I visited a rental firm that hires out cleaning machines to schools, clinics and event halls. It wants a self-driving disinfection robot that carries its own liquid and spreads it as mist through empty rooms. The units go from hirer to hirer by van and are handled carelessly. We expect 600 a year, at a middle-of-the-market price.

- **Mist:** 16 L of dilute disinfectant, up to 3 L/h, for 3.5 hours of driving on one charge. It must hang in the air and leave furniture dry, so droplets stay below 10 µm. Staff set its amount and direction by hand, and choose the route at the machine, standing.
- **Size:** at most 850 long, 480 wide and 1,450 mm high, with everything that swings. It must turn on the spot in a 900 mm aisle. Two people lift it empty, so 60 kg at most.
- **Floors:** indoor and sometimes wet, with 7° ramps and 8 mm sills, at 0.8 m/s.
- **Safety:** it must stop before descending stairs. After the stop button or a power failure it halts within 0.4 m. One person can then push it away freely.
- **Handling:** people drag it by its top. Allow 200 N there, fore and aft, without lasting bend.
- **Liquid:** nobody should lift a full tank to fill or empty it. One leaking seal overnight must not wet the client's floor.
- **Docks:** the firm keeps its 48 V battery docks, which give 3 A. Their two sprung contacts stand 129 and 151 mm above the floor, with an infrared beacon at 178 mm.
- **Service:** the depot changes a battery or a drive wheel with hand tools, with the tank left in place.

We have our own fabrication, machining, finishing and electronics assembly. Outside suppliers cover mouldings, castings, forgings, extrusions, rubber, springs, gears, textiles and printed parts.

The designer's answer:

## What the numbers must carry

The dry budget is 48 kg, but a first sum of the pieces comes nearer 54 kg. With 19.2 kg of liquid in tank, neck and basin I therefore size for 74 kg.

- **7° ramp:** 74 × 9.81 × sin 7° = 88 N, plus 15 N of rolling drag. At a tyre radius of 86.5 mm that is 4.5 N m a wheel.
- **Energy:** 212 W × 3.5 h = 742 Wh.
- **Pull at the head's top, 1,022 mm up:** 200 N × 665 mm = 133 N m at the upright's foot.

## Choices that shape the robot

| Question | Taken | Rejected, and why |
|---|---|---|
| Wheel layout | Two drive wheels amidships, four casters | Drive wheels at one end: a 900 mm turning circle then leaves about 360 mm between front and rear supports, against 610 |
| Chassis | Central box spine, 160 wide | Side rails: they would lie where the tyres run, 127 to 173 mm from the middle |
| Mist | Ultrasonic discs at 1.7 MHz, droplets of about 3 µm | Air-blast nozzles: a 400 W compressor alone would use 1,400 Wh |
| Liquid feed | Tank over a float-controlled basin | Discs in the tank floor: their cover would vary from about 130 mm to nothing, and they want about 33 |
| Wheel drive | Gearless hub motors | Geared motors: their gears resist being pushed |

The body is 360 × 695 mm. The casters sweep 415 × 735 mm, and a turn on the spot sweeps 801 mm.

## Grip on ramps and sills

Each motor is rated at 6 N m and peaks at 18, against the 4.5 needed. Its carrier slides on two 12 mm posts. The tyre's load acts 47 mm outboard of them, so plain bushes 57 long with a friction of 0.2 would hold back a third of it (2 × 0.2 × 47 / 57). I use ball bushings.

Two springs of 2.3 mm wire press each wheel down with 151 N, or about 186 N with the wheel's own weight. The ramp then needs a friction of 103 / 372 = 0.28, and a wet one offers about 0.3; with 2.2 mm wire it would need 0.32. An empty robot's casters keep 54 × 9.81 − 372 = 158 N. At the ramp's foot the wheel must drop 19 mm, and it has 22. It can rise 12, enough for the sill.

A wet sill can stop the robot, as the front casters need 139 N from a standstill and the wheels grip with 112. The controller then backs off 0.1 m and runs up to 0.4 m/s. That gives 74 × 0.4² / 2 = 5.9 J, against 2 × 186 × 0.008 = 3 J to lift both drive wheels over it; what the blow itself costs is to be tested.

If the whole robot rocks onto its drive wheels, each takes 363 N. On a lever of 32 mm that gives about 30 MPa at the shaft's clamped flats.

## Liquid, mist and the overnight leak

A float opens a sprung valve in the tank floor and keeps 33 mm over the six discs. A fan blows air across the basin, round a splash baffle, up a duct through the tank and into a 73 mm pipe. The 45° elbow on top turns by hand, and a knob sets the output.

The filled tank is airtight and breathes only from the basin. If the valve leaks, the basin rises 23 mm and covers the breather's foot, 19 mm below the fan's collar. Suction then stops the flow. A float switch also stops the mist.

The tank is filled in place, through a neck whose lip marks 16 L. A hose with a cock drains it into a bucket.

## The upright that people pull

Three tubes of 40 × 25 × 1.5 mm carry the head. If the middle one took all 133 N m, it would see 133,000 / 1,540 = 86 MPa. The foot's M6 screws pull with 133,000 / 59 / 2 = 1,130 N each, into tapped bars inside the rear beam. The head holds a sloping 7-inch screen, the stop button and a ceiling camera.

## Stopping, and seeing the stairs

When the stop loop opens, relays part the motors from the drive and short their windings, with or without power. At an estimated 1 N m s a wheel, the robot rolls 74 × 0.8 / 267 = 0.22 m, plus 0.04 m during the relays' delay. On a wet floor 112 N of grip caps the braking down to 0.42 m/s, which makes 0.31 m. A release switch opens the short for pushing, and the stop loop with it.

Four sensors see the floor 330 mm beyond the casters. On a wet floor with a friction of 0.3, the drive needs about 210 mm to stop.

The lidar looks through the slot between the tiers and sees about 280°. The spine hides the rest.

## Materials and processes at 600 a year

This volume pays for moulds where the shape is hollow and wet, but not for press tools on the chassis.

| Pieces | Material | Process and what it asks |
|---|---|---|
| Base plate, spine, wheel channels | S235, 4 and 2 mm | Laser, folds; tabs locate the spine for welding |
| Upper tier, deck, head, brackets | DC01, 1.2 and 1.5 mm | Laser, folds of 1.5 radius; powder coat |
| Lower covers | 5052, 1.5 and 4 mm | Laser, folds, welding; top edges routed |
| Upright | S235 tube and plate | Sawn or laser-cut, welded |
| Motor shell; motor cover; carrier | A356; 6061; 6061 | Gravity die-cast and turned; turned; milled |
| Motor shaft | C45 | Turned, milled, bearing seats ground |
| Housing, tank, camera shroud | ABS | Injection moulded, with draft |
| Basin and float | PP | Injection moulded; float lid welded on |
| Baffle, float bracket; poppet | Stainless 316 | Laser and folds; turned |
| Fill plug | EPDM | Compression moulded with a sealing lip |

Bought units include the battery (48 V, 16 Ah), servo drive, lidar, computer, casters, fogger block and fan. A buck-boost converter feeds the fogger a steady 48 V as the battery runs down.

## Leads, assembly and depot work

Motor leads pass through the hollow shafts into the spine, then over the brake board. Other leads rise through a 40 mm port in the upper floor, and the head's leads climb inside the middle tube.

Assembly runs upward: welded chassis, casters, wheel units, battery, drive, lower covers, upper tier with its boards, atomizer, upright and head, tank, pipe.

For a battery, the rear lower cover slides off and a door behind it opens. For a wheel, a hatch of four screws bares the motor plugs, and two clamp screws release the motor downward.

## Check against the brief

| Target | Verdict |
|---|---|
| 16 L | Met, with no margin at the neck's lip; the neck itself takes about 0.6 L more |
| 3 L/h for 3.5 h | Not shown: 742 of 768 Wh leaves 3% on estimated loads, and an aged battery will miss it; change 5 must come first, then a test |
| Droplets below 10 µm | About 3 µm by calculation; to be tested, as is whether furniture stays dry |
| Mist and route set by hand | Mist met, by knob and elbow 471 and 1,231 mm up; the route's screen is at 967 mm, its software not yet shown |
| 850 × 480 × 1,450 | Met: 735 × 415 × 1,290 |
| 900 mm aisle | Met: 801 |
| 60 kg empty | Not shown: 48 budgeted, about 54 summed; about 60 with the changes below, so with no margin; what can be made lighter is to be worked out, then weighed |
| 0.8 m/s, 7° ramp | Speed met, as the controller's limit; torque met, 4.5 of 6 N m; wet grip not shown, with 0.28 needed of a guessed 0.3: it needs change 1's preload and a test |
| 8 mm sill | Needs 139 N, with 223 N of dry grip; missed wet from a standstill, with 112 N at a friction of 0.3; the run-up is to be tested; change 1 would give 151 N, against the casters' 111, but the drive wheels' own climb asks for a friction of 0.46, so wet they still need the run-up |
| Stairs | 210 of 330 mm; to be tested |
| Halt in 0.4 m | On the level about 0.3 m, dry or wet, to be tested; missed on a ramp, where it creeps on |
| Free pushing | Met, with the release switch: about 15 N on the level |
| 200 N at the top | Tubes hold, at 86 of 235 MPa, and screws, at 1,130 of 4,200 N even in A2-50; the foot plate, the rear beam's sheet and the spine's flanges to be worked out and tested; an empty robot tips first, and a full one at 74 × 9.81 × 280 / 1,022 = 199 N at most; the mist pipe stands higher, and 200 × 0.515 = 103 N m on its 24 mm socket calls for a stay |
| No full tank lifted | Met: filled in place, 745 mm up, and drained by hose |
| Overnight leak | Missed for the level switch's seal and the drain, which would leak onto the deck, and for the tank's cemented window and floor seam; for the tank's valve to be tested, with the fill cover on and level ground |
| Existing docks | Heights met: contacts at 129 and 151, sensor at 178; whether they charge to the pack's 54.6 V is to be asked of the firm |
| Depot service | Met by screws and plugs alone; for a wheel the robot must stand on blocks of at least 81 mm, jacked up if full |
| Middle price | Not costed; parts, moulds and labour to be summed |
| Vans, careless handling | Not shown: drop loads and lashing points to be worked out |
| Disinfectant | To be named by the firm; all that it wets, such as ABS, acrylic, PP, EPDM, FKM, silicone and 316, then soaked in it |

These weak spots remain:

- Shorted motors slow the robot but don't hold it, so it must park on the level.
- At a ramp's crest the wheels need 19 mm of rise and have 12, so the body rocks; bump buffers of 18 mm, not 25, must give the other 7.
- When empty, it tips under a push at the head of about 50 N sideways, or 120 N fore and aft.
- It has no bumper.

None of what follows is in the model below yet, and all of it holds up its release. Together the changes may add 6 kg, which makes 80 kg full.

1. Spring-applied wheel brakes, freed by hand, their place in the wheel units to be worked out, and more preload on the wheel springs: at 80 kg these just give the 103 × 80 / 74 / 0.3 / 2 = 186 N a wheel to climb a wet ramp, but it takes (80 × 9.81 × sin 7° + 80 × 0.8² / 2 / 0.36 − 16) / 0.3 / 2 = 251 N to halt on it in 0.4 m, 0.04 of that being delay. An empty robot's casters then keep only 60 × 9.81 − 2 × 251 = 87 N, so wet ramps and sills are to be tested both full and empty.
2. Sprung outriggers on rollers, down whenever it isn't driving itself; their reach, and how far the head must sink, to be worked out for 200 N and a sideways push. Also a stay from the head to the mist pipe.
3. A bumper all round that opens the stop loop; its give to be worked out.
4. A lock that shuts the tank's valve while the mist is off, freed by hand for draining, a tray for the basin's liquid, and a second barrier at the tank's window and seam; what drives the lock, and where a tray for 2.5 L finds room, to be worked out.
5. A fourth row of cells, against ageing and for the brakes' coils, to which the 26 Wh in hand would leave 7 W: 768 × 4 / 3 = 1,024 Wh, or 819 when aged to 80%, which leaves the coils at most 77 / 3.5 = 22 W. The 52 cells outgrow the pack's 90 × 240 × 75 mm, so its straps and the leads around it must be laid out anew.

design.py (build123d, millimetres) builds the pieces and their assembly, and ends with product, the parts list, where each made piece names the folder of its shop programs. Part 1 of 5:

FILE: design.py
"""Atomizing disinfection robot: a 16 L ultrasonic fogger on a two-tier base with two sprung hub motors."""
import functools
import math

from build123d import *


SIDES = (1, -1)
CLEAR = {3: 3.4, 4: 4.5, 5: 5.5, 6: 6.6}  # clearance holes
CLINCH_HOLE = {3: 4.2, 4: 5.4, 5: 6.4, 6: 8.7}
STANDOFF_HOLE = {3: 4.2, 4: 7.1}
THREAD_RUNOUT = 3  # drilled past a blind thread
PILOT = {2.9: 2.3, 4.2: 3.3}  # for thread-forming screws
THIN, SHEET, BEND_R = 1.2, 1.5, 1.5  # covers, brackets, and their inside radius


def four(x, y, at=(0, 0)):
    """The corners of a hole pattern."""
    return [(at[0] + i * x, at[1] + j * y) for j in SIDES for i in SIDES]


def pair(x, y):
    return [(i * x, y) for i in SIDES]


def moved(points, by):
    return [(x + by[0], y + by[1]) for x, y in points]


def polar(r, angle):
    return r * math.cos(math.radians(angle)), r * math.sin(math.radians(angle))


def rise(length, angle):
    return length * math.tan(math.radians(angle))


# Body
BODY_W, BODY_L = 360, 695
LOWER_TOP, UPPER_Z, UPPER_TOP = 203, 252, 352

# Chassis
PLATE_Z, PLATE_T, PLATE_L, PLATE_R = 94, 4, 688, 17
PLATE_TOP, PLATE_W = PLATE_Z + PLATE_T, BODY_W - 2 * SHEET
PLATE_FLANGE_H, PLATE_FLANGE_L, PLATE_FLANGE_Y, BEND_RELIEF = 30, 160, 185, 5
WHEEL_BAY_L, LEAD_BAY_W, LEAD_BAY_X, LEAD_BAY_H = 190, 40, 35, 28
SPINE_X, SPINE_T, SPINE_FRONT, SPINE_REAR, SPINE_FLANGE = 80, 2, -205, 300, 22
SPINE_H = UPPER_Z - PLATE_TOP
SPINE_TAB, SPINE_SLOT_W = (20, 3.5), 3
SPINE_TABS = [(0.4, -170), (-0.4, -120), (-0.4, 130), (0.4, 270)]  # each slot's offset and place; their flanks hold the wall from both sides for welding
SPINE_PORT_D, SPINE_PORT_X, SPINE_PORT_Z, OUTRIGGER_H = 20, 60, 45, 70
SIDE_PORT_D, SIDE_PORT = 30, (105, 178)
HARNESS_CLIPS, CLIP_HOLE, CLIP_BORE, CLIP_REACH = [(y, SIDE_PORT[1]) for y in (140, 205)], 4.8, 11, 10  # they keep the dock's leads on the left wall, 35 inboard of the tyre

# Lower covers
CORNER_R, TOP_T, TOP_EDGE_R, COVER_GAP = 20, 4, 3, 0.5
SKIRT_Z = PLATE_Z - SHEET
LIP_W, LIP_L = 184, 24
LIP_SCREWS = pair(80, -334)
NOSE_SCREWS = pair(71, -338)
SKIRT_SCREW_Y, SKIRT_SCREW_Z = 125, 114
WINDOW_W, WINDOW_H, WINDOW_Z, WINDOW_LAP, PANE_T = 80, 32, 124, 6, 2
LIDAR_Y, LIDAR_OPENING = -301, (64, 68)

# Dock contacts and the sensor that steers onto them, at the back
DOCK_Z, DOCK_OPENING, DOCK_PLATE = 140, (110, 74), (140, 86, 5)
DOCK_OPENING_UP, DOCK_PLATE_UP, DOCK_SENSOR_UP, DOCK_EYE_D = 15, 13, 38, 13  # heights from the middle of the contacts
DOCK_SCREWS = four(63, 28, (0, DOCK_PLATE_UP))
CONTACT, CONTACT_PITCH, CONTACT_STUD_X = (100, 14, 2), 22, 35
LUG_RING, LUG_T, LUG_REACH, LUG_BARREL = (8, 4.3), 0.8, 12, (4, 2.3, 5)  # ring terminal to DIN 46234; it lies between two nuts, so that no plastic is in its clamp
DOCK_SOCKET_AT, DOCK_SOCKET, DOCK_PLUG_L = (-104, 36), (10, 14, 12), 14  # in the left outrigger, so that the cover's loop lies behind it, 200 from the wheel bay

# Casters
CASTER_X, CASTER_Y, CASTER_TRAIL, CASTER_D, TREAD_W, CASTER_HUB_D = 145, 305, 25, 75, 26, 54
CASTER_PLATE, CASTER_HOLES = (58, 70, 2.5), four(21, 27.5)
FORK_GAP, FORK_T, RACE_H = 38, 2.5, 8
CASTERS = four(CASTER_X, CASTER_Y)
CASTER_TURNS, CASTER_CAP_D = (22, 0, 22, 0), 45

# Hub motor, along its axis from the middle of the tyre, outward positive
TRACK, TYRE_D, TYRE_W = 300, 173, 46
AXLE_Z = TYRE_D / 2
RIM_D, RIM_HALF, FLANGE_D, FLANGE_T = 146, 19, 152, 4
MAGNET_D, MAGNET_HALF, MAGNET_SEAT_D, POLES = 130, 13, 122, 30
STATOR_D, STACK_HALF, SLOTS, STATOR_HUB = 115, 12, 27, (-3, 9)
SHELL_BOSS_D, SHELL_DOME_D, SHELL_DOME_H, SHELL_RIBS, SHELL_RELIEF = 42, 48, 2, 6, (26, 2)
COVER_BOSS_D, COVER_SPIGOT_H, COVER_SCREWS = 44, 2, [polar(69, 60 * k) for k in range(6)]
OUTER_BEARING, INNER_BEARING, SEAL = (15, 32, 9), (17, 35, 10), (17, 30, 5)  # 6002 and 6003 to ISO 15; lip seal to DIN 3760
OUTER_BEARING_Z, INNER_BEARING_Z, COVER_NOSE_Z = RIM_HALF - OUTER_BEARING[2], -23, -29
SHAFT_END, SHAFT_SEAT_D, SHAFT_COLLAR_D, SHAFT_BORE, SHAFT_FLATS = -65, 20, 22, 8, 14
SEAT_GRIP, BORE_GRIP, SEAT_PLAY = 0.01, 0.02, 0.01  # k5 in the stator, N7 round the outer rings, which turn, and g6 in the inner rings, which slide
WAVE_WASHER, JACKING_HOLES = (20, 15.2, 1), [polar(69, 30), polar(69, 210)]  # two M4 screws push the cover off
KEY_W, KEY_L, KEY_DEPTH, KEY_Z = 6, 10, 3.5, 3.5  # DIN 6885
LEAD_SLOT, LEAD_SLOT_Z, CORES_FROM, CORES_Z, TERMINAL_X, ENCODER_SOCKET_X = (7, 8), -8, -22, -7, 29, -15  # the phases leave the shaft on one side, the sensor cores on the other
MOTOR_LEAD_D, LEAD_SLEEVE_L, LEAD_SLEEVE_COLLAR, LEAD_SLEEVE_TAIL, LEAD_SLEEVE_GRIP = 6, 10, (11, 2), 8, 0.2  # a rubber sleeve seals and grips the lead in the shaft's mouth
ENCODER_Z, ENCODER_SCREWS = -6, [polar(30, 180 + 40 * i) for i in SIDES]
HALL, HALL_R, HALL_Z, HALL_LEAD = (1.5, 4, 3), 56.6, -8, (53, -14.5)  # the sensors lie in slot mouths, 0.65 from the magnets; radius and height of their legs' ends
HALL_ANGLES = [180 + k * 3 * 360 / SLOTS for k in (-1, 0, 1)]  # three slots are 240 electrical degrees
HALL_SOCKETS = [polar(31, 180 + 16 * k) for k in (-1, 0, 1)]

# Wheel springing
DROOP, BUMP = 22, 12  # the wheels keep their grip at the foot of an 8 degree ramp, and ride over a 10 mm sill
POST_X, POST_Y, POST_D, POST_SPIGOT, POST_PLAY, POST_THREAD, POST_WASHER = 103, 42, 12, (9, 3.5), 0.03, 12, (17, 6.4, 3)
CARRIER, CARRIER_FLOOR, CARRIER_HOLE, CLAMP_GAP = (30, 112, 40), 2, 16, 0.5
BUSH_D, BUSH_L, BUSH_GROOVE_PITCH, BUSH_PLAY = 21, 57, 46, 0.1  # LM12LUU; they are bonded into the carrier while on their posts, and so line up
CARRIER_Z = AXLE_Z - SHAFT_FLATS / 2 + CLAMP_GAP
BUSH_Z, SPRING_SEAT = CARRIER_Z + CARRIER_FLOOR, CARRIER_Z + CARRIER[2]
CAP, CAP_SCREW_Y, CAP_THREAD = (30, 50, 8), 15, 16
SPRING_D, SPRING_WIRE, SPRING_COILS, SPRING_L, SPRING_FREE = 28, 2.3, 9, 56, 103  # two press with 151 N, and with 80 N at full droop; the casters keep 158 N with an empty tank
BUFFER_H, BUMP_Z = 4, BUSH_Z + BUSH_L + BUMP
POST_Z, POST_TOP = CARRIER_Z - DROOP - BUFFER_H, SPRING_SEAT + SPRING_L
CHANNEL_L, CHANNEL_W, CHANNEL_OPENING, CHANNEL_EAR = 172, 38, 54, 28
BRIDGE, BRIDGE_SCREW_Y = (CARRIER[0], CHANNEL_L, 5), 74
POST_L = POST_TOP + BRIDGE[2] + 2 - POST_Z
CHANNEL_SCREWS = four(64, 20, (0, 133))

# Battery, drive, brake board, lidar and sensors
BATTERY, BATTERY_PLAY, DOOR_PAD, PAD_SQUEEZE = (90, 240, 75), 0.5, (80, 56, 10), 3
BATTERY_Y = SPINE_REAR - DOOR_PAD[2] + PAD_SQUEEZE - BATTERY[1] / 2
DOOR, DOOR_OPENING, DOOR_SCREWS = (136, 130), (96, 124), four(59, 32, (0, 54))  # heights from the base plate
CRADLE_W, CRADLE_END_H, STRAP_W, STRAP_SCREW_X, STRAP_PITCH = 136, 25, 30, 59, 140
STRAP_SCREWS = four(STRAP_SCREW_X, STRAP_PITCH / 2)
DRIVE, DRIVE_Y, DRIVE_Z, DRIVE_SCREWS, DRIVER_HOLE = (97, 150, 31), 215, 149, four(35, 70), 8
DRIVE_HOLES = [(DRIVE_Y + y, DRIVE_Z + z) for z, y in DRIVE_SCREWS]  # in the right spine wall
LIDAR_W, LIDAR_BASE_H, LIDAR_D, LIDAR_H, LIDAR_SCREWS = 55.5, 24, 42, 34, four(21.5, 21.5)
LIDAR_Z, HANGER_W, HANGER_L, HANGER_FOOT, LIDAR_LEAD_Y = 177, 72, 60, 15, 12
SENSOR, SENSOR_Y, SENSOR_SCREW_X = (72, 22, 26), -320, 28
SENSOR_EYES, SENSOR_FACE_SCREWS = [(x, 0) for x in (-22, 0, 22)], four(32, 8)
SENSOR_BRACKET, SENSOR_FOOT_SCREWS, NOSE_TAB = (70, 24, 42), pair(25, 15), (16, 24.5)
BRAKE_BOARD, BRAKE_AT, BRAKE_HOLES, BRAKE_POST = (110, 132), (0, -118), [*four(51, 62), (0, 0)], 12
BRAKE_HATCH, BRAKE_OPENING, BRAKE_HATCH_SCREWS = (140, 168), (116, 138), four(45, 76)
BRAKE_PLUGS = {"right motor": (24, 54), "right drive": (-24, 54), "left motor": (24, -20), "left drive": (-24, -20), "release switch": (-24, 3), "enable": (48, 9), "coils": (48, -9)}

# Upper tier
FLOOR_PLAY, FLOOR_RIM, FLOOR_PORT_D = 0.3, 15, 40
HAT_W, HAT_L, HAT_FOOT, HAT_WINDOW = 350, 100, 22, (84, 56)
FRONT_HAT_Y, REAR_HAT_Y, HAT_SCREW = -206, 214, 12
HAT_H = UPPER_TOP - THIN - UPPER_Z - SHEET
FLOOR_SCREW_X = SPINE_X + 12
FLOOR_SCREW_YS = (FRONT_HAT_Y + HAT_L / 2 + HAT_SCREW, 0, REAR_HAT_Y - HAT_L / 2 - HAT_SCREW, REAR_HAT_Y + HAT_L / 2 + HAT_SCREW)
TOP_SCREWS = pair(167, -243)
HATCH, HATCH_Y, HATCH_R, HATCH_RIM_H = (310, 290), 0, 15, 16  # what creeps under the deck stays outside the rim
DECK_POST_HOLE, STANDOFF_SEAL = 12, (18, 6.4, 2)
SWITCH_X, SWITCH_Z, SWITCH_CUTOUT, JACK_X, JACK_D = -50, 305, (19.2, 12.9), 50, 8.2
RELEASE_Y, RELEASE_BODY, RELEASE_BUSH, RELEASE_KEY, RELEASE_TURN = 312, (43, 55), (22, 8), (3.2, 13), 90  # the brake's release switch, behind the frame; hole and notch to IEC 60947-5-1
VENT, VENT_XS = (4, 44), [i * (80 + 10 * k) for i in SIDES for k in range(7)]
FILTER_MAT, FILTER_X = (76, 58, 5), 110
DECK_FRONT, DECK_POST = -228, 25
DECK_L, PLUG_HOLE, PLUG_GASKET = 418, 22, (44, 5)
DECK_Y, DECK_TOP = DECK_FRONT + DECK_L / 2, UPPER_TOP - THIN + DECK_POST
FRONT_DECK_SCREWS = [(x, -214) for x in (-162, 0, 162)]
REAR_DECK_SCREWS = pair(140, 177)
DECK_SCREWS = FRONT_DECK_SCREWS + REAR_DECK_SCREWS

# Drop sensors, in the corners of the upper tier
# Each looks out and down through the lidar's slot, at the floor 330 beyond its caster's tread and 110 outboard of it.
# From 0.8 m/s the full robot stops in 125, or in 210 on a wet floor, 30 ms of delay included.
DROP_X, DROP_Y, DROP_TILT, DROP_YAW = CASTER_X, 312, 50, 20
DROP_SENSOR, DROP_SCREWS, DROP_EYE_D, DROP_EYE_UP = (20, 14, 18), pair(16, 0), 10, 11
DROP_BRACKET, DROP_STUDS, DROP_SLOT = (46, 17, 21), pair(17, 11), (12, 18)  # the bracket's width, foot and slope

# Board tray and what stands on it
TRAY, TRAY_Y, TRAY_POST, TRAY_PORT_D = (320, 266, 2), 8, 12, 56
TRAY_Z, TRAY_SCREWS = UPPER_Z + TRAY_POST, four(151, 124, (0, TRAY_Y))
BOARD_T, BOARD_POST, BOARD_HOLE = 1.6, 8, 3.2
POWER_BOARD, POWER_AT, POWER_HOLES = (150, 90), (65, 85), four(70, 40) + [(-6, 40), (-6, -40)]
MOTION_BOARD, MOTION_AT, MOTION_HOLES = (84, 80), (8, -82), four(38, 36)
MIST_BOARD, MIST_AT, MIST_HOLES = (110, 50), (0, -143), four(51, 21)
COMPUTER, COMPUTER_AT, COMPUTER_HOLES = (102, 130, 38), (-94, -32), four(40, 71)
CONVERTER, CONVERTER_AT, CONVERTER_HOLES = (58, 56, 26), (108, -70), [(0, 34), (0, -34)]
MIST_CONVERTER_AT = (95, 5)  # in a like case, which lies crosswise
POWER_PLUGS = {"battery": (-56, -14), "drive": (-56, 16), "mist": (-22, 33), "switch": (8, 36), "stop": (28, 36), "brake": (8, 25), "converter": (50, 35), "sense": (62, 2), "dock": (18, -35), "socket": (46, -35)}
MOTION_PLUGS = {"supply": (34, 10), "can": (0, 26), "computer": (-35, 8), "sense": (20, 26), "mist": (-35, -13),
                "front sensor": (-20, 26), "rear sensor": (-20, 35),
                "front right drop": (20, -35), "front left drop": (2, -35), "rear left drop": (2, 35), "rear right drop": (20, 35)}
MIST_PLUGS = {"supply": (-40, 16), "signal": (-40, -16), "discs": (-26, 16), "fan": (40, 16), "knob": (38, -18), "level": (28, 16)}

# Frame
FRAME_W, FRAME_TOP, FRAME_Y, TUBE, TUBE_WALL, TUBE_R = 356, 912, 212.5, (40, 25), 1.5, 2
FOOT_L, FOOT_T, FOOT_Y, FOOT_SCREW_X, FOOT_SCREW_Y, DUCT_PORT_D = 68, 5, 226, 110, 25, 18
FOOT_SCREWS, FRAME_BAR = four(FOOT_SCREW_X, FOOT_SCREW_Y, (0, FOOT_Y)), (40, 94, 6)
LEG_X, LEG_L = FRAME_W / 2 - TUBE[0] / 2, FRAME_TOP - TUBE[0] - UPPER_TOP - FOOT_T
HEAD_SCREW_X, HEAD_ACCESS_D, HEAD_BAR_W, HEAD_BAR_T = 70, 12, 30, 5

# Head
HEAD_W, HEAD_H, HEAD_L, HEAD_SLOPE, HEAD_Y = 200, 110, 150, 60, 135
HEAD_TOP_L, SLOPE_L = HEAD_L - rise(HEAD_H, 90 - HEAD_SLOPE), HEAD_H / math.sin(math.radians(HEAD_SLOPE))
HEAD_LIP, HEAD_EAR, BEZEL_H, BEZEL_SCREWS = 12, (15, 23), 124, four(91, 48)
SCREEN, SCREEN_OPENING, SCREEN_STUDS = (165, 100, 6), (156, 88), four(88, 25)  # 7-inch panel, 154 x 86 active
SHROUD_D, SHROUD_H, SHROUD_Y, STOP_X, STOP_D, STOP_HOLE = 70, 52, 43, -70, 22, 16
SHROUD_NOTCH = (14, 12)
SHROUD_SCREWS, SHROUD_PORT_D, SHROUD_PILOT_D, CAMERA_SCREWS, CAMERA_Z, LENS_COVER_D = pair(26, 0), 12, 16, [(0, 15), (0, -15)], 12, 67

# Atomizer; the housing's underside is its z = 0
ATOM_W, ATOM_Y, BEVEL, WALL, LIGHT_WALL = 364, -20, 14, 3, 2.5
FOOT_H, HOUSING_H, HOUSING_R, HOUSING_CHIN = 5, 153, 42, 3
DRAFT = 0.5
ATOM_Z = DECK_TOP + FOOT_H
SEAM_Z = ATOM_Z + HOUSING_H
PANEL, PANEL_R, PANEL_Z, PANEL_SEAT = (138, 94, 1.5), 6, 90, 180.6
KNOB_D, KNOB_H, KNOB_GAP, KNOB_TURN, TICKS = 40, 16, 1, 270, 11
POT_BUSH, POT_SHAFT, POT_FLAT, POT_OPENING = (7, 6.5), (6, 16), 4.5, (20, 28)  # M7 x 0.75 bush, 6 mm D shaft
FEET, INSERT, WEEP_D = four(115, 120), (6, 8), 12
BASIN_SEATS, SEAT_H, MIST_BOARD_Z = four(120, 65, (0, -15)), 10, 12
MIST_COVER, MIST_COVER_LEG, MIST_COVER_FOOT, MIST_COVER_SCREWS = (126, 56, 46), 16, 15, pair(71, 0)
SOCKETS, SIGNAL_D, SOCKET_D = [(-81, 132), (-35, 132)], 12, 16  # GX12 for the signals and GX16 for 48 V, so that they can't be swapped
SEALING_BEAD = (36, 30, 1.5)  # it squeezes the foam round each plug, so that no spill reaches the boards
GRILLE, GRILLE_AT, GRILLE_OPENING, GRILLE_SCREWS, GRILLE_INSERT = (136, 84), (65, 72), (108, 66), four(61, 35), (4, 3)

# Drain: a hose from the basin's floor leaves by the housing's back and ends in a cock. Unclipped and swung over a bucket, it empties basin and tank
DRAIN_AT, DRAIN_Z, DRAIN_HOLE, DRAIN_BORE = (65, 64), 14, 9, 6
HOSE_D, HOSE_BORE, HOSE_BEND_R, HOSE_BOW, BARB_FROM, BARB_L, HOSE_CLAMP_W = 12, 8, 24, (80, 22), 10, 18, 7
COCK_AT, COCK_D, COCK_PLUG_D, COCK_TURN, HOSE_CLIP_X = (-98, 192), 16, 10, 90, -50

# Basin and what stands in it
BASIN_W, BASIN_FRONT, WELL_REAR, BASIN_REAR, BASIN_R, BASIN_DRAFT = 280, -105, 78, 166, 12, 1
BASIN_Z, BASIN_RIM, BASIN_FLANGE, SHELF_Z, GASKET_T, GASKET_LIP, GASKET_STRETCH = 22, 149.5, 7, 118, 5, 2, 0.2
BASIN_FLOOR, BOSS_H = BASIN_Z + LIGHT_WALL, 12
FAN, FAN_AT, FAN_HOLES, FAN_PORT_D = (80, 25), (70, 121), four(35.75, 35.75), 72  # 80 mm fan, holes 71.5 square
FAN_THREAD = 14  # blind, so that the shelf is tight
GLAND_AT, LEVEL_AT, LEVEL_HOLE = (-20, 120), (92, -68), 8.5
BLOCK, BLOCK_Y, BLOCK_SCREWS, EAR_T = (150, 90, 30), 10, pair(90, 0), 2
DISCS, DISC_D, DISC_POCKET = [(x, y) for x in (-45, 0, 45) for y in (-21, 21)], 20, (28, 7)
BAFFLE_W, BAFFLE_L, BAFFLE_TOP, BAFFLE_T, BAFFLE_LEG, BAFFLE_FOOT, BLOCK_LEAD = 158, 66, 135, 1, 30, 19, (GLAND_AT[0], 38)
VALVE_AT, PIVOT_X, PIVOT_Z, LEVER_Y = (-95, -72), -75, 111, -84
FLOAT_AT, FLOAT_D, FLOAT_L, FLOAT_WALL, LEVER_HUB = (90, -22), 56, 37.5, 2, (10, 14)
FLOAT_WEIGHT = (16, 35)  # with it the dry float gives 66 N mm; the valve opens at 34, with 33 mm of liquid over the discs
LEVER_SWING = 7  # each way: down it lifts the valve by 2.2, up it stands 2.7 clear of it
STOP_PIN_AT, LEVER_PLAY, PIN_D, PIVOT_L, STOP_PIN_L = (25, -6), 0.3, 5, 15, 5
LEVER_BRACKET, LEVER_BRACKET_SCREWS = (56, 30), pair(18, 23)
VALVE_BOSS, VALVE_BORE, VALVE_SEAT_Z, STEM_D, STEM_END, POPPET_D, VALVE_SEAL_T = (13, 10), 8, 4.5, 3.6, -34, 13, 1.5
VALVE_TRAVEL, VALVE_FOOT, STEM_THREAD, STEM_RELIEF = 4, (9, 6, 7.5), 3, (2.3, 1.5)
VALVE_BEAD = (9.5, 0.6)  # the seal beds on this narrow crest with 0.5 MPa
STRAINER, STRAINER_SEAT_H, STRAINER_GRIP = (26, 23, 24), 6, 0.8  # outside, inside and height; its rubber rim is stretched over the seat
VALVE_SPRING_D, VALVE_SPRING_WIRE, VALVE_SPRING_COILS, VALVE_SPRING_FREE = 5.2, 0.4, 14, 27  # it shuts with 1.5 N
VALVE_SPRING_L = -VALVE_BOSS[1] - STEM_END - VALVE_FOOT[2]

# Tank; the seam is its z = 0
TANK_H, TANK_DRAFT, TANK_R = 218, 1.5, 18
RECESS_W, RECESS_FRONT, RECESS_DEPTH, TOP_PANEL_T, TOP_PANEL_REAR = 286, -152, 7, 3, 172
RECESS_Z = TANK_H - RECESS_DEPTH
GAUGE, GAUGE_Z, GAUGE_LAP = (19, 130), 87, 6
FILL_COVER, FILL_Y, FINGER_D, FINGER_X = (200, 76), -104, 16, -78
FILL_OPENING, FILL_X, FILL_R, FINGER_WELL = (152, 64), 18, 8, (24, 9)
FILL_PLUG_T, FILL_PLUG_WALL, FILL_PLUG_GRIP = 8, 2.5, 0.8
FILL_LIP_T, FILL_LIP_REACH, FILL_LIP_LAND, FILL_LIP_ROOT_R = 1.2, 4, 0.8, 0.5  # the plug's lip rises at 45 degrees from its skirt's foot
FILL_LEVEL, NECK_DRAFT = 135, 1  # at 16 L the liquid shuts the neck's lip and traps the air above it; the neck then takes 0.7 L more
# The shut tank draws its air from the basin. Should the valve leak, the level there rises by 23, covers the breather's foot and so stops the flow, 19 below the fan's collar
BREATHER_AT, BREATHER_D, BREATHER_WALL, BREATHER_FOOT, BREATHER_SOCKET = (60, -88), 10, 1, 46, 12
BREATHER_L = RECESS_Z - FILL_PLUG_T - WALL  # it ends in the neck, level with the plug's foot and clear of its roof
DUCT_D, DUCT_TOP, SKIRT_H, SPRUE_AT, SPRUE_D = 69, RECESS_Z + 5, 10, (0, 60), 7
SPRUE_DIMPLE, SPRUE_PAD = 0.2, (9, 1.5)  # the roof stays airtight under the sprue
TANK_LEG = (16, BREATHER_FOOT + 2)  # set down, the tank stands on its legs and not on valve or breather
TANK_LEGS = pair(143, -143) + pair(163, 130)  # turned any wrong way, a front leg lands on the basin's rim and the tank stands 45 high
TANK_GUIDE, TANK_GUIDE_Y, TANK_GUIDE_SLOPE = (14, 2.2, 30), 158, 30  # width, root and depth; they centre the tank from 8 aside
SEAM_LAP, SEAM_GAP, SEAM_PLAY = 12, 0.4, 0.5  # the floor's rim is bonded inside the wall; the gap takes up the scatter of both mouldings
FLOOR_RIB_LS, FLOOR_RIB = (130, 175), (2.2, 28, 8)  # to the sides and to the corners; root, and height at each end
COLLAR_D, COLLAR_NECK_D, COLLAR_H, COLLAR_BAND, COLLAR_SPIGOT_D, COLLAR_SPIGOT_L = 113, 86, 27, 7, 70, 9
PIPE_D, PIPE_WALL = 73, 2.2
PIPE_L, PIPE_CHAMFER, CEMENT_PLAY = 463, 1, 0.2
COLLAR_Z = SEAM_Z + RECESS_Z + TOP_PANEL_T
PIPE_Z = COLLAR_Z + WALL
ELBOW_D = 79.5
SOCKET_L, ELBOW_ARM, ELBOW_ANGLE, NOZZLE_AIM = 25, 17, 45, 3
SOCKET_PLAY, SOCKET_MOUTH, RING_CORD, RING_GLAND, RING_LIP = 0.4, 0.8, 2, (1.6, 2.65), 3  # an O-ring in a closed groove of each socket, to ISO 3601-2
CAP_D, CAP_H, CAP_SPIGOT, CAP_WINDOWS = 56, 13, 12, 12


# Sketches and planes

def level(z):
    return Plane.XY.offset(z)


def front(y):
    """Seen from the front: x across, z up; it faces -y."""
    return Plane.XZ.offset(-y)


def side(x):
    """Seen from the right: y across, z up; it faces +x."""
    return Plane.YZ.offset(x)


def outline(corners):
    """A polygon; a third number rounds that corner."""
    with BuildSketch() as s:
        Polygon(*[c[:2] for c in corners], align=None)
        for x, y, r in (c for c in corners if len(c) == 3):
            fillet(s.vertices().sort_by_distance((x, y, 0))[0], r)
    return s.sketch


def circles(d, *points):
    with BuildSketch() as s:
        with Locations(*(points or [(0, 0)])):
            Circle(d / 2)
    return s.sketch


def rects(w, h, r=0, *points):
    with BuildSketch() as s:
        with Locations(*(points or [(0, 0)])):
            if 2 * r >= min(w, h):
                SlotOverall(max(w, h), min(w, h), rotation=90 * (h > w))
            elif r:
                RectangleRounded(w, h, r)
            else:
                Rectangle(w, h)
    return s.sketch


def ring(outer, inner):
    with BuildSketch() as s:
        Circle(outer / 2)
        Circle(inner / 2, mode=Mode.SUBTRACT)
    return s.sketch


def hexagon(flats):
    with BuildSketch() as s:
        RegularPolygon(flats / 2, 6, major_radius=False)
    return s.sketch


def profile(corners):
    """Half a section, (radius, height), to revolve about z."""
    return Plane.XZ * outline(corners)


def strip(points, t, r):
    """The section of bent sheet: one face runs through the points, the metal lies to its left, r is the inside radius."""
    ways = [(Vector(b) - Vector(a)).normalized() for a, b in zip(points, points[1:])]
    lefts = [Vector(-w.Y, w.X) for w in ways]
    near, far = [points[0]], [tuple(Vector(points[0]) + lefts[0] * t)[:2]]
    for point, a, b in zip(points[1:-1], lefts, lefts[1:]):
        radii = (r + t, r) if a.cross(b).Z > 0 else (r, r + t)
        near.append((*point, radii[0]))
        far.append((*tuple(Vector(point) + (a + b) * (t / (1 + a.dot(b))))[:2], radii[1]))
    return outline([*near, points[-1], tuple(Vector(points[-1]) + lefts[-1] * t)[:2], *far[::-1]])


def hat(w, h, foot, t):
    """A hat section, w x h outside, that stands on its feet."""
    return strip([(-w / 2 - foot, 0), (t - w / 2, 0), (t - w / 2, h - t), (w / 2 - t, h - t), (w / 2 - t, 0), (w / 2 + foot, 0)], t, BEND_R)


def trough(w, h, t, r=BEND_R):
    """A U section, w outside; its legs rise by h, or hang if h is negative."""
    return strip([(-w / 2, h), (-w / 2, 0), (w / 2, 0), (w / 2, h)][::1 if h > 0 else -1], t, r)


def bevelled(w, bevel):
    """The atomizer's plan: a square with its corners cut off."""
    with BuildSketch() as s:
        Rectangle(w, w)
        chamfer(s.vertices(), bevel)
    return s.sketch


def pan(w, l, h, t):
    """A folded box with closed corners; z = 0 is the outside of its floor."""
    bend, way = BEND_R + t, math.copysign(1, h)
    with BuildPart() as p:
        extrude(front(0) * trough(w, h, t), l / 2 - bend, both=True)
        extrude(side(0) * trough(l, h, t), w / 2 - bend, both=True)
        extrude(level(way * bend) * rects(w, t, 0, (0, (l - t) / 2), (0, (t - l) / 2)), h - way * bend)
        extrude(level(way * bend) * rects(t, l - 2 * t - 0.4, 0, *pair((w - t) / 2, 0)), h - way * bend)
    return p.part


def plate(w, l, t, r, *holes):
    """A flat piece; each entry of holes is a diameter and its places."""
    with BuildPart() as p:
        extrude(rects(w, l, r), t)
        for d, points in holes:
            extrude(circles(d, *points), t, mode=Mode.SUBTRACT)
    return p.part


def sleeve(outer, inner, h):
    with BuildPart() as p:
        extrude(ring(outer, inner), h)
    return p.part


def turned(corners):
    with BuildPart() as p:
        revolve(profile(corners), Axis.Z)
    return p.part


# Chassis

BASE_THREADS = [*LIP_SCREWS, *[(x, -y) for x, y in LIP_SCREWS], *moved(STRAP_SCREWS, (0, BATTERY_Y)), *moved(SENSOR_FOOT_SCREWS, (0, SENSOR_Y)),
                *moved(BRAKE_HATCH_SCREWS, BRAKE_AT)]


def make_base_plate():
    bend = 2 * PLATE_T
    with BuildPart() as p:
        extrude(rects(PLATE_W - PLATE_T, PLATE_L, PLATE_R), PLATE_T)
        extrude(rects(2 * bend, 2 * (PLATE_FLANGE_Y + BEND_RELIEF) + PLATE_FLANGE_L, 0, *pair(PLATE_W / 2, 0)), PLATE_T, mode=Mode.SUBTRACT)
        for way in SIDES:
            extrude(front(way * PLATE_FLANGE_Y) * trough(PLATE_W, PLATE_FLANGE_H, PLATE_T, PLATE_T), PLATE_FLANGE_L / 2, both=True)
        extrude(rects(PLATE_W - 2 * SPINE_X, WHEEL_BAY_L, 3, *pair(PLATE_W / 2, 0)), PLATE_T, mode=Mode.SUBTRACT)
        extrude(rects(2 * (SPINE_X - LEAD_BAY_X), LEAD_BAY_W, 8, *pair(SPINE_X, 0)), PLATE_T, mode=Mode.SUBTRACT)
        extrude(circles(CLEAR[6], *[hole for at in CASTERS for hole in moved(CASTER_HOLES, at)]), PLATE_T, mode=Mode.SUBTRACT)
        extrude(circles(4, *BASE_THREADS), PLATE_T, mode=Mode.SUBTRACT)
        extrude(rects(SPINE_SLOT_W, SPINE_TAB[0] + 0.4, 0, *[at for x, y in SPINE_TABS for at in pair(SPINE_X - SPINE_T / 2 + x, y)]), PLATE_T, mode=Mode.SUBTRACT)
        extrude(rects(*BRAKE_OPENING, 8, BRAKE_AT), PLATE_T, mode=Mode.SUBTRACT)
        extrude(side(0) * circles(4, *pair(SKIRT_SCREW_Y, SKIRT_SCREW_Z - PLATE_Z)), PLATE_W, both=True, mode=Mode.SUBTRACT)
        extrude(side(SPINE_X) * circles(DRIVER_HOLE, *moved([min(DRIVE_HOLES)], (0, -PLATE_Z))), PLATE_W, mode=Mode.SUBTRACT)
    return p.part


def spine_wall():
    inner = SPINE_X - SPINE_T
    with BuildPart() as p:
        extrude(front(SPINE_REAR - SPINE_T) * strip([(SPINE_X + SPINE_FLANGE, SPINE_H), (inner, SPINE_H), (inner, 0)], SPINE_T, SPINE_T), SPINE_REAR - SPINE_FRONT - 2 * SPINE_T)
        extrude(side(inner) * rects(SPINE_TAB[0], 2 * SPINE_TAB[1], 0, *[(y, 0) for _, y in SPINE_TABS]), SPINE_T)
        extrude(side(inner) * rects(LEAD_BAY_W, 2 * LEAD_BAY_H, 8), SPINE_T, mode=Mode.SUBTRACT)
        extrude(side(inner) * circles(CLINCH_HOLE[6], *moved(CHANNEL_SCREWS, (0, -PLATE_TOP))), SPINE_T, mode=Mode.SUBTRACT)
        extrude(side(inner) * circles(SIDE_PORT_D, *moved([SIDE_PORT], (0, -PLATE_TOP))), SPINE_T, mode=Mode.SUBTRACT)
        extrude(level(SPINE_H) * circles(CLINCH_HOLE[5], *[(FLOOR_SCREW_X, y) for y in FLOOR_SCREW_YS]), -SPINE_T, mode=Mode.SUBTRACT)
    return p.part


def make_right_spine_wall():
    with BuildPart() as p:
        add(spine_wall())
        extrude(side(SPINE_X) * circles(CLINCH_HOLE[4], *moved(DRIVE_HOLES, (0, -PLATE_TOP))), -SPINE_T, mode=Mode.SUBTRACT)
    return p.part


def make_left_spine_wall():
    with BuildPart() as p:
        add(spine_wall())
        extrude(side(SPINE_X) * circles(CLIP_HOLE, *moved(HARNESS_CLIPS, (0, -PLATE_TOP))), -SPINE_T, mode=Mode.SUBTRACT)
        mirror(about=Plane.YZ, mode=Mode.REPLACE)
    return p.part


def spine_end():
    """It closes the spine, and its two outriggers carry the base plate."""
    reach = PLATE_W / 2 - PLATE_T
    half = [(reach - 4, 0), (reach, 4), (reach, PLATE_FLANGE_H - PLATE_T), (SPINE_X, OUTRIGGER_H, 8), (SPINE_X, SPINE_H)]
    with BuildPart() as p:
        extrude(outline([*half, *[(-c[0], *c[1:]) for c in half[::-1]]]), SPINE_T)
    return p.part


def make_front_spine_end():
    with BuildPart() as p:
        add(spine_end())
        extrude(circles(SPINE_PORT_D, (SPINE_PORT_X, SPINE_PORT_Z)), SPINE_T, mode=Mode.SUBTRACT)
    return p.part


def make_rear_spine_end():
    """The battery slides out through it."""
    with BuildPart() as p:
        add(spine_end())
        extrude(rects(DOOR_OPENING[0], 2 * DOOR_OPENING[1], 8), SPINE_T, mode=Mode.SUBTRACT)
        extrude(circles(CLINCH_HOLE[4], *DOOR_SCREWS), SPINE_T, mode=Mode.SUBTRACT)
        extrude(rects(DOCK_SOCKET[0] + 0.2, DOCK_SOCKET[1] + 0.2, 0, DOCK_SOCKET_AT), SPINE_T, mode=Mode.SUBTRACT)
    return p.part


# Lower covers: two halves that slide on from the ends; both are drawn facing -y

def skirt():
    edge = BEND_R + SHEET
    with BuildPart() as p:
        plan = [(-BODY_W / 2, -COVER_GAP / 2), (-BODY_W / 2, -BODY_L / 2), (BODY_W / 2, -BODY_L / 2), (BODY_W / 2, -COVER_GAP / 2)]
        extrude(level(edge) * strip(plan, SHEET, CORNER_R - SHEET), LOWER_TOP - TOP_T - SKIRT_Z - edge)
        extrude(side(0) * strip([(-BODY_L / 2, 2 * edge), (-BODY_L / 2, 0), (LIP_L - BODY_L / 2, 0)], SHEET, BEND_R), LIP_W / 2, both=True)
        extrude(circles(CLEAR[4], *LIP_SCREWS), SHEET, mode=Mode.SUBTRACT)
        extrude(side(0) * circles(CLEAR[4], (-SKIRT_SCREW_Y, SKIRT_SCREW_Z - SKIRT_Z)), BODY_W, both=True, mode=Mode.SUBTRACT)
    return p.part


def make_front_skirt():
    with BuildPart() as p:
        add(skirt())
        extrude(front(-BODY_L / 2) * rects(WINDOW_W, WINDOW_H, 1, (0, WINDOW_Z - SKIRT_Z)), -SHEET, mode=Mode.SUBTRACT)
    return p.part


def make_rear_skirt():
    with BuildPart() as p:
        add(skirt())
        extrude(front(-BODY_L / 2) * rects(*DOCK_OPENING, 3, (0, DOCK_Z + DOCK_OPENING_UP - SKIRT_Z)), -SHEET, mode=Mode.SUBTRACT)
        extrude(front(-BODY_L / 2) * circles(CLEAR[4], *moved(DOCK_SCREWS, (0, DOCK_Z - SKIRT_Z))), -SHEET, mode=Mode.SUBTRACT)
    return p.part


def lower_top(spine_l):
    x, y = BODY_W / 2, -BODY_L / 2
    with BuildPart() as p:
        extrude(outline([(-x, -COVER_GAP / 2), (-x, y, CORNER_R), (x, y, CORNER_R), (x, -COVER_GAP / 2)]), TOP_T)
        fillet(p.edges().group_by(Axis.Z)[-1].sort_by(Axis.Y)[:-1], TOP_EDGE_R)
        extrude(rects(2 * SPINE_X + 3, 2 * spine_l + 3, 2), TOP_T, mode=Mode.SUBTRACT)
    return p.part


def make_front_top():
    with BuildPart() as p:
        add(lower_top(-SPINE_FRONT))
        extrude(rects(*LIDAR_OPENING, 2, (0, LIDAR_Y)), TOP_T, mode=Mode.SUBTRACT)
        extrude(circles(CLEAR[4], *NOSE_SCREWS), TOP_T, mode=Mode.SUBTRACT)
    return p.part


def make_rear_top():
    return lower_top(SPINE_REAR + SHEET)


def make_front_window():
    return plate(WINDOW_W + 2 * WINDOW_LAP, WINDOW_H + 2 * WINDOW_LAP, PANE_T, 3)


def make_contact_plate():
    """It carries the contacts outside, and the rear docking sensor inside."""
    t, sensor = DOCK_PLATE[2], (0, DOCK_SENSOR_UP)
    with BuildPart() as p:
        extrude(rects(*DOCK_PLATE[:2], 4, (0, DOCK_PLATE_UP)), t)
        extrude(circles(CLEAR[4], *DOCK_SCREWS, *four(CONTACT_STUD_X, CONTACT_PITCH / 2)), t, mode=Mode.SUBTRACT)
        extrude(circles(CLEAR[3] + 0.2, *moved(SENSOR_FACE_SCREWS, sensor)), t, mode=Mode.SUBTRACT)
        extrude(circles(DOCK_EYE_D, *moved(SENSOR_EYES, sensor)), t, mode=Mode.SUBTRACT)
    return p.part


def make_dock_contact():
    return plate(*CONTACT, 3, (4, pair(CONTACT_STUD_X, 0)))


def make_contact_lug():
    """Its barrel points to -x."""
    d, bore, l = LUG_BARREL
    with BuildPart() as p:
        extrude(circles(LUG_RING[0]), LUG_T)
        extrude(rects(LUG_REACH, d, 0, (-LUG_REACH / 2, 0)), LUG_T)
        extrude(circles(LUG_RING[1]), LUG_T, mode=Mode.SUBTRACT)
        extrude(side(-LUG_REACH) * circles(d, (0, d / 2)), l)
        extrude(side(-LUG_REACH) * circles(bore, (0, d / 2)), l, mode=Mode.SUBTRACT)
    return p.part


def make_dock_socket():
    """z = 0 is the panel's outer face; two ears spring out behind it."""
    w, h, l = DOCK_SOCKET
    with BuildPart() as p:
        extrude(rects(w, h), -l)
        extrude(rects(w + 4, h + 4, 1), 2)
        extrude(front(0) * outline([(-w / 2, -8), (w / 2, -8), (w / 2 + 0.6, -SPINE_T), (-w / 2 - 0.6, -SPINE_T)]), 3, both=True)
        extrude(level(2) * rects(w - 2, h - 2), -9, mode=Mode.SUBTRACT)
        extrude(level(-1) * rects(4, 1, 0, (0, h / 2 - 1)), -2, mode=Mode.SUBTRACT)
    return p.part


def make_dock_plug():
    w, h, _ = DOCK_SOCKET
    with BuildPart() as p:
        extrude(level(2) * rects(w, h), DOCK_PLUG_L - 2)
        extrude(level(2) * rects(w - 2.1, h - 2.1), -8.5)
        extrude(side(0) * outline([(h / 2 - 1.2, -3), (h / 2 - 0.6, -1), (h / 2 - 1.2, -1)]), 1.9, both=True)
        extrude(level(4) * rects(5, 4, 0, (0, h / 2)), 8)  # the latch's key
    return p.part

def make_harness_clip():
    """z = 0 is the wall; its stem is pushed through."""
    r = CLIP_HOLE / 2
    with BuildPart() as p:
        revolve(profile([(0, -SPINE_T - 4), (r - 1, -SPINE_T - 4), (r + 0.4, -SPINE_T), (r - 0.05, -SPINE_T), (r - 0.05, 0), (6, 0), (2.4, 2), (2.4, CLIP_REACH), (0, CLIP_REACH)]), Axis.Z)
        extrude(side(0) * circles(CLIP_BORE + 2.4, (0, CLIP_REACH)), 2.5, both=True)
        extrude(side(0) * circles(CLIP_BORE, (0, CLIP_REACH)), 2.5, both=True, mode=Mode.SUBTRACT)
    return p.part


# Casters; z = 0 is the top of the plate, and the wheel trails toward -y

CASTER_AXLE = (0, -CASTER_TRAIL, CASTER_D / 2 - PLATE_Z)


def make_caster_plate():
    with BuildPart() as p:
        extrude(rects(*CASTER_PLATE[:2], 7), -CASTER_PLATE[2])
        extrude(circles(CLEAR[6], *CASTER_HOLES), -CASTER_PLATE[2], mode=Mode.SUBTRACT)
        revolve(profile([(0, -1), (24, -1), (24, -RACE_H, 3), (0, -RACE_H)]), Axis.Z)
    return p.part


def make_caster_fork():
    y, z = CASTER_AXLE[1:]
    with BuildPart() as p:
        revolve(profile([(0, -RACE_H), (26, -RACE_H, 3), (26, -RACE_H - 8), (23.5, -RACE_H - 8), (23.5, -RACE_H - FORK_T), (0, -RACE_H - FORK_T)]), Axis.Z)
        leg = outline([(-14, -RACE_H - 1), (y - 14, z - 10, 9), (y + 9, z - 10, 9), (14, -RACE_H - 14, 10), (14, -RACE_H - 1)])
        for way in SIDES:
            extrude(side(way * FORK_GAP / 2) * leg, way * FORK_T)
        extrude(side(0) * circles(8.2, (y, z)), FORK_GAP, both=True, mode=Mode.SUBTRACT)
    return p.part


def make_caster_hub():
    r, w, boss = CASTER_HUB_D / 2, TREAD_W / 2, FORK_GAP / 2 - 0.2
    half = [(4.05, boss), (8, boss), (8, w), (12, w), (13, 4), (r - 5, 4), (r - 4, w), (r, w)]
    return turned([*half, *[(x, -z) for x, z in half[::-1]]])


def make_caster_cap():
    """It keeps threads and dust out of the hub."""
    r, w = CASTER_CAP_D / 2, TREAD_W / 2
    return turned([(8, w), (r, w), (r, w + 1.5, 1), (12, w + 4, 8), (8, w + 4)])


def make_caster_tread():
    w = TREAD_W / 2
    return turned([(CASTER_HUB_D / 2, -w), (CASTER_D / 2, -w, 9), (CASTER_D / 2, w, 9), (CASTER_HUB_D / 2, w)])


# Wheel springing

CHANNEL_POSTS, CHANNEL_EARS = [[(POST_X - SPINE_X, i * y) for i in SIDES] for y in (POST_Y, BRIDGE_SCREW_Y)]


def make_wheel_channel():
    """The posts stand in its foot; carrier and springs come in from above, between the two ears that take the bridge."""
    low, high = POST_Z - PLATE_T - AXLE_Z, POST_TOP - AXLE_Z
    with BuildPart() as p:
        extrude(front(0) * strip([(CHANNEL_W, high), (0, high), (0, low), (CHANNEL_W, low)], PLATE_T, PLATE_T), CHANNEL_L / 2, both=True)
        extrude(side(0) * rects(CHANNEL_OPENING, 2 * (PLATE_TOP + LEAD_BAY_H - AXLE_Z - low), 3, (0, low)), CHANNEL_W, mode=Mode.SUBTRACT)
        extrude(side(0) * rects(CHANNEL_L - 2 * CHANNEL_EAR, 2 * (2 * PLATE_T + BEND_RELIEF), 3, (0, high)), CHANNEL_W, mode=Mode.SUBTRACT)
        extrude(side(0) * circles(CLEAR[6], *moved(CHANNEL_SCREWS, (0, -AXLE_Z))), PLATE_T, mode=Mode.SUBTRACT)
        extrude(level(low) * circles(POST_SPIGOT[0], *CHANNEL_POSTS), PLATE_T, mode=Mode.SUBTRACT)
        extrude(level(high) * circles(CLINCH_HOLE[6], *CHANNEL_EARS), -PLATE_T, mode=Mode.SUBTRACT)
    return p.part


BRIDGE_POSTS, BRIDGE_SCREWS = [[(0, i * y) for i in SIDES] for y in (POST_Y, BRIDGE_SCREW_Y)]


def make_post_bridge():
    """It slides over the posts; its screws reach their nuts while the springs are still free, and draw them down."""
    return plate(*BRIDGE, 4, (POST_D + POST_PLAY, BRIDGE_POSTS), (CLEAR[6], BRIDGE_SCREWS))


def tapped(d, core, thread):
    """A blind tapped hole along z, with the drill's point."""
    depth = thread + THREAD_RUNOUT
    return turned([(0, 0), (d / 2, 0), (d / 2, thread), (core / 2, thread), (core / 2, depth), (0, depth + rise(core / 2, 31))])


POST_R, SPIGOT_R = POST_D / 2, (POST_SPIGOT[0] - POST_PLAY) / 2
POST_FOOT = [(SPIGOT_R - 0.4, -POST_SPIGOT[1]), (SPIGOT_R, 0.4 - POST_SPIGOT[1]), (SPIGOT_R, 0), (POST_R, 0)]
POST_TIP = [(POST_R - 1, POST_L), (POST_R, POST_L - 1)]


def make_guide_post():
    with BuildPart() as p:
        revolve(profile([(0, -POST_SPIGOT[1]), *POST_FOOT, *POST_TIP[::-1], (0, POST_L)]), Axis.Z)
        with Locations((0, 0, -POST_SPIGOT[1])):
            add(tapped(6, 5, POST_THREAD), mode=Mode.SUBTRACT)
    return p.part


CARRIER_GROOVE = (INNER_BEARING[0] + 0.1, SHAFT_FLATS - CLAMP_GAP)


def make_carrier():
    with BuildPart() as p:
        extrude(rects(*CARRIER[:2]), CARRIER[2])
        extrude(rects(CARRIER[0], CARRIER_GROOVE[0]), CARRIER_GROOVE[1], mode=Mode.SUBTRACT)
        extrude(circles(CARRIER_HOLE, *BRIDGE_POSTS), CARRIER_FLOOR, mode=Mode.SUBTRACT)
        extrude(level(CARRIER_FLOOR) * circles(BUSH_D + BUSH_PLAY, *BRIDGE_POSTS), CARRIER[2], mode=Mode.SUBTRACT)
        chamfer(p.edges().filter_by(GeomType.CIRCLE).group_by(Axis.Z)[-1], 0.5)
        with Locations((0, CAP_SCREW_Y), (0, -CAP_SCREW_Y)):
            add(tapped(6, 5, CAP_THREAD), mode=Mode.SUBTRACT)
    return p.part


def make_clamp_cap():
    return plate(*CAP, 3, (CLEAR[6], [(0, CAP_SCREW_Y), (0, -CAP_SCREW_Y)]))


def make_bush():
    """Its rows of balls are left out"""
    bore, r = (POST_D + POST_PLAY) / 2, BUSH_D / 2
    with BuildPart() as p:
        revolve(profile([(bore, 0), (r - 0.5, 0), (r, 0.5), (r, BUSH_L - 0.5), (r - 0.5, BUSH_L), (bore, BUSH_L)]), Axis.Z)
        for way in SIDES:
            extrude(level((BUSH_L + way * BUSH_GROOVE_PITCH) / 2) * ring(BUSH_D + 1, BUSH_D - 1), -way * 1.3, mode=Mode.SUBTRACT)
    return p.part


def make_wheel_spring():
    return sleeve(SPRING_D, SPRING_D - 2 * SPRING_WIRE, SPRING_L)


# Hub motor

SHAFT_FLAT_FROM = POST_X - CARRIER[0] / 2 - TRACK / 2 - 0.1
SHAFT_FLAT_TO = POST_X + CARRIER[0] / 2 - TRACK / 2
SHAFT_BORE_TO = LEAD_SLOT_Z + LEAD_SLOT[1] / 2
SHAFT_COLLAR_Z = INNER_BEARING_Z + INNER_BEARING[2]
SHAFT_STEPS = [(INNER_BEARING[0] - 0.05, SHAFT_END), (INNER_BEARING[0] - SEAT_PLAY, COVER_NOSE_Z - 1), (SHAFT_COLLAR_D, SHAFT_COLLAR_Z),
               (SHAFT_SEAT_D + SEAT_GRIP, STATOR_HUB[0]), (OUTER_BEARING[0] - SEAT_PLAY, OUTER_BEARING_Z - WAVE_WASHER[2])]  # diameter, and where it begins


def shaft_outline(stock=0):
    """The inner end up to the collar, and the outer end from the collar; the seats may carry stock for grinding."""
    (plain, z0), (inner, z1), (collar, z2), (seat, z3), (outer, z4) = [(d / 2 + stock * (d != SHAFT_COLLAR_D), z) for d, z in SHAFT_STEPS]
    return ([(plain - 0.5 - stock, z0), (plain, z0 + 0.5 + stock), (plain, z1 - 0.5), (inner, z1), (inner, z2), (collar, z2)],
            [(collar, z3), (seat, z3), (seat, z4 - 0.5 - stock), (seat - 0.5 - stock, z4), (outer, z4), (outer, RIM_HALF - 0.5 - stock), (outer - 0.5 - stock, RIM_HALF)])


def make_motor_shaft():
    inner_end, outer_end = shaft_outline()
    with BuildPart() as p:
        revolve(profile([(SHAFT_BORE / 2, SHAFT_END), *inner_end, *outer_end, (0, RIM_HALF), (0, SHAFT_BORE_TO + rise(SHAFT_BORE / 2, 31)), (SHAFT_BORE / 2, SHAFT_BORE_TO)]), Axis.Z)
        extrude(level(SHAFT_FLAT_FROM) * rects(4, SHAFT_COLLAR_D, 0, *pair(SHAFT_FLATS / 2 + 2, 0)), SHAFT_FLAT_TO - SHAFT_FLAT_FROM, mode=Mode.SUBTRACT)
        extrude(side(KEY_DEPTH - SHAFT_SEAT_D / 2) * rects(KEY_W, KEY_L, KEY_W, (0, KEY_Z)), -KEY_W, mode=Mode.SUBTRACT)
        extrude(side(0) * rects(*LEAD_SLOT, LEAD_SLOT[0], (0, LEAD_SLOT_Z)), SHAFT_COLLAR_D, both=True, mode=Mode.SUBTRACT)
    return p.part


def make_lead_sleeve():
    """z = 0 is the shaft's end."""
    bore, seat, (collar, t) = MOTOR_LEAD_D / 2, SHAFT_BORE / 2, LEAD_SLEEVE_COLLAR
    return turned([(bore, -LEAD_SLEEVE_TAIL), (seat, -LEAD_SLEEVE_TAIL), (collar / 2, -t), (collar / 2, 0), (seat + LEAD_SLEEVE_GRIP, 0),
                   (seat + LEAD_SLEEVE_GRIP, LEAD_SLEEVE_L - 1), (seat - LEAD_SLEEVE_GRIP, LEAD_SLEEVE_L), (bore, LEAD_SLEEVE_L)])


def shell_rib():
    """One of the cast ribs between the bearing boss and the end wall."""
    with BuildPart() as p:
        loft([side(SHELL_BOSS_D / 2 - 2) * outline([(-2.5, RIM_HALF + 1), (-1.5, RIM_HALF - 6), (1.5, RIM_HALF - 6), (2.5, RIM_HALF + 1)]),
              side(38) * outline([(-2.5, RIM_HALF + 1), (-2.3, RIM_HALF), (2.3, RIM_HALF), (2.5, RIM_HALF + 1)])])
    return p.part


SHELL_FACE, SHELL_THREAD = RIM_HALF + FLANGE_T, 9
SHELL_BORE = (OUTER_BEARING[1] - BORE_GRIP) / 2
SHELL_RELIEF_OUTLINE = [(0, RIM_HALF + SHELL_RELIEF[1]), (SHELL_RELIEF[0] / 2 - 1, RIM_HALF + SHELL_RELIEF[1], 1.5)]
SHELL_BEARING_SEAT = [(SHELL_BORE + 0.5, OUTER_BEARING_Z), (SHELL_BORE, OUTER_BEARING_Z + 0.5), (SHELL_BORE, RIM_HALF), (SHELL_RELIEF[0] / 2, RIM_HALF)]
SHELL_MAGNET_SEAT = [(MAGNET_D / 2 + 0.5, -RIM_HALF), (MAGNET_D / 2, 0.5 - RIM_HALF), (MAGNET_D / 2, MAGNET_HALF), (MAGNET_SEAT_D / 2, MAGNET_HALF)]
SHELL_RIM = [(RIM_D / 2 - 0.5, -RIM_HALF), (RIM_D / 2, 0.5 - RIM_HALF), (RIM_D / 2, RIM_HALF), (FLANGE_D / 2, RIM_HALF)]
SHELL_OUTSIDE = [(FLANGE_D / 2, SHELL_FACE), (SHELL_DOME_D / 2 + 4, SHELL_FACE), (SHELL_DOME_D / 2, SHELL_FACE + SHELL_DOME_H), (0, SHELL_FACE + SHELL_DOME_H)]
SHELL_INSIDE = [(SHELL_BOSS_D / 2 + 1, RIM_HALF, 1.5), (MAGNET_SEAT_D / 2 - 1, RIM_HALF, 1.5)]


def make_motor_shell():
    with BuildPart() as p:
        revolve(profile([*SHELL_RELIEF_OUTLINE, *SHELL_BEARING_SEAT[::-1], (SHELL_BOSS_D / 2, OUTER_BEARING_Z), *SHELL_INSIDE, *SHELL_MAGNET_SEAT[::-1], *SHELL_RIM, *SHELL_OUTSIDE]), Axis.Z)
        with PolarLocations(0, SHELL_RIBS):
            add(shell_rib())
        with Locations(*[(*at, -RIM_HALF) for at in COVER_SCREWS]):
            add(tapped(4, 3.3, SHELL_THREAD), mode=Mode.SUBTRACT)
    return p.part


COVER_FACE, COVER_SPIGOT_D = -RIM_HALF - FLANGE_T, MAGNET_D - 0.05


def cover_outline():
    """The outer face from the nose, the inner face from the boss, and the bores from the boss."""
    boss, bore, spigot, step = COVER_BOSS_D / 2, (INNER_BEARING[1] - BORE_GRIP) / 2, COVER_SPIGOT_D / 2, COVER_SPIGOT_H - RIM_HALF
    return ([(boss - 2, COVER_NOSE_Z), (boss + 2, COVER_FACE), (FLANGE_D / 2 - 0.5, COVER_FACE), (FLANGE_D / 2, COVER_FACE + 0.5)],
            [(boss - 0.5, SHAFT_COLLAR_Z), (boss, SHAFT_COLLAR_Z - 0.5), (boss, step), (spigot - 0.5, step), (spigot, step - 0.5), (spigot, -RIM_HALF), (FLANGE_D / 2, -RIM_HALF)],
            [(bore + 0.5, SHAFT_COLLAR_Z), (bore, SHAFT_COLLAR_Z - 0.5), (bore, INNER_BEARING_Z), (SEAL[1] / 2, INNER_BEARING_Z), (SEAL[1] / 2, COVER_NOSE_Z + 0.5), (SEAL[1] / 2 + 0.5, COVER_NOSE_Z)])


def make_motor_cover():
    outer_face, inner_face, bores = cover_outline()
    with BuildPart() as p:
        revolve(profile([*outer_face, *inner_face[::-1], *bores]), Axis.Z)
        extrude(level(COVER_FACE) * circles(CLEAR[4], *COVER_SCREWS), FLANGE_T, mode=Mode.SUBTRACT)
        extrude(level(COVER_FACE) * circles(4, *JACKING_HOLES), FLANGE_T, mode=Mode.SUBTRACT)
    return p.part


def make_stator():
    r = STATOR_D / 2
    with BuildPart() as p:
        with BuildSketch():
            with PolarLocations(0, SLOTS):
                Polygon((38, -2.2), (54, -2.2), (55.5, -5.4), (r + 1, -5.4), (r + 1, 5.4), (55.5, 5.4), (54, 2.2), (38, 2.2), align=None)
            add(ring(78, 68))
            Circle(r, mode=Mode.INTERSECT)
        extrude(amount=STACK_HALF, both=True)
        extrude(ring(70, 30), 3)
        extrude(level(STATOR_HUB[0]) * ring(32, SHAFT_SEAT_D), STATOR_HUB[1] - STATOR_HUB[0])
        extrude(circles(10, *[polar(25, 60 * k) for k in range(-1, 2)]), 3, mode=Mode.SUBTRACT)
        extrude(rects(2 * (KEY_W - KEY_DEPTH + 0.3), KEY_W, 0, (-SHAFT_SEAT_D / 2, 0)), STACK_HALF, both=True, mode=Mode.SUBTRACT)
        extrude(circles(6, *ENCODER_SCREWS), ENCODER_Z)
        extrude(level(ENCODER_Z) * circles(3, *ENCODER_SCREWS), 7, mode=Mode.SUBTRACT)
        with BuildSketch(level(HALL_Z)):
            with Locations(*[Rot(0, 0, angle) * Pos(HALL_R, 0) for angle in HALL_ANGLES]):
                Rectangle(2 * HALL[0], HALL[1])
        extrude(amount=-STACK_HALF, mode=Mode.SUBTRACT)
    return p.part


def make_winding():
    with BuildPart() as coil:
        extrude(side(40) * rects(8.6, 2 * STACK_HALF + 7, 3.5), 13.5)
        extrude(side(40) * rects(4.4, 2 * STACK_HALF), 13.5, mode=Mode.SUBTRACT)
    with BuildPart() as p:
        with PolarLocations(0, SLOTS):
            add(coil.part)
        extrude(level(STACK_HALF + 1) * ring(84, 74), 2)
        extrude(level(-STACK_HALF - 1) * rects(13, 12, 0, (TERMINAL_X + 6.5, 0)), -2)
        extrude(level(-STACK_HALF - 1) * rects(4, 12, 0, (TERMINAL_X + 2, 0)), 9)  # the phases' terminals
    return p.part
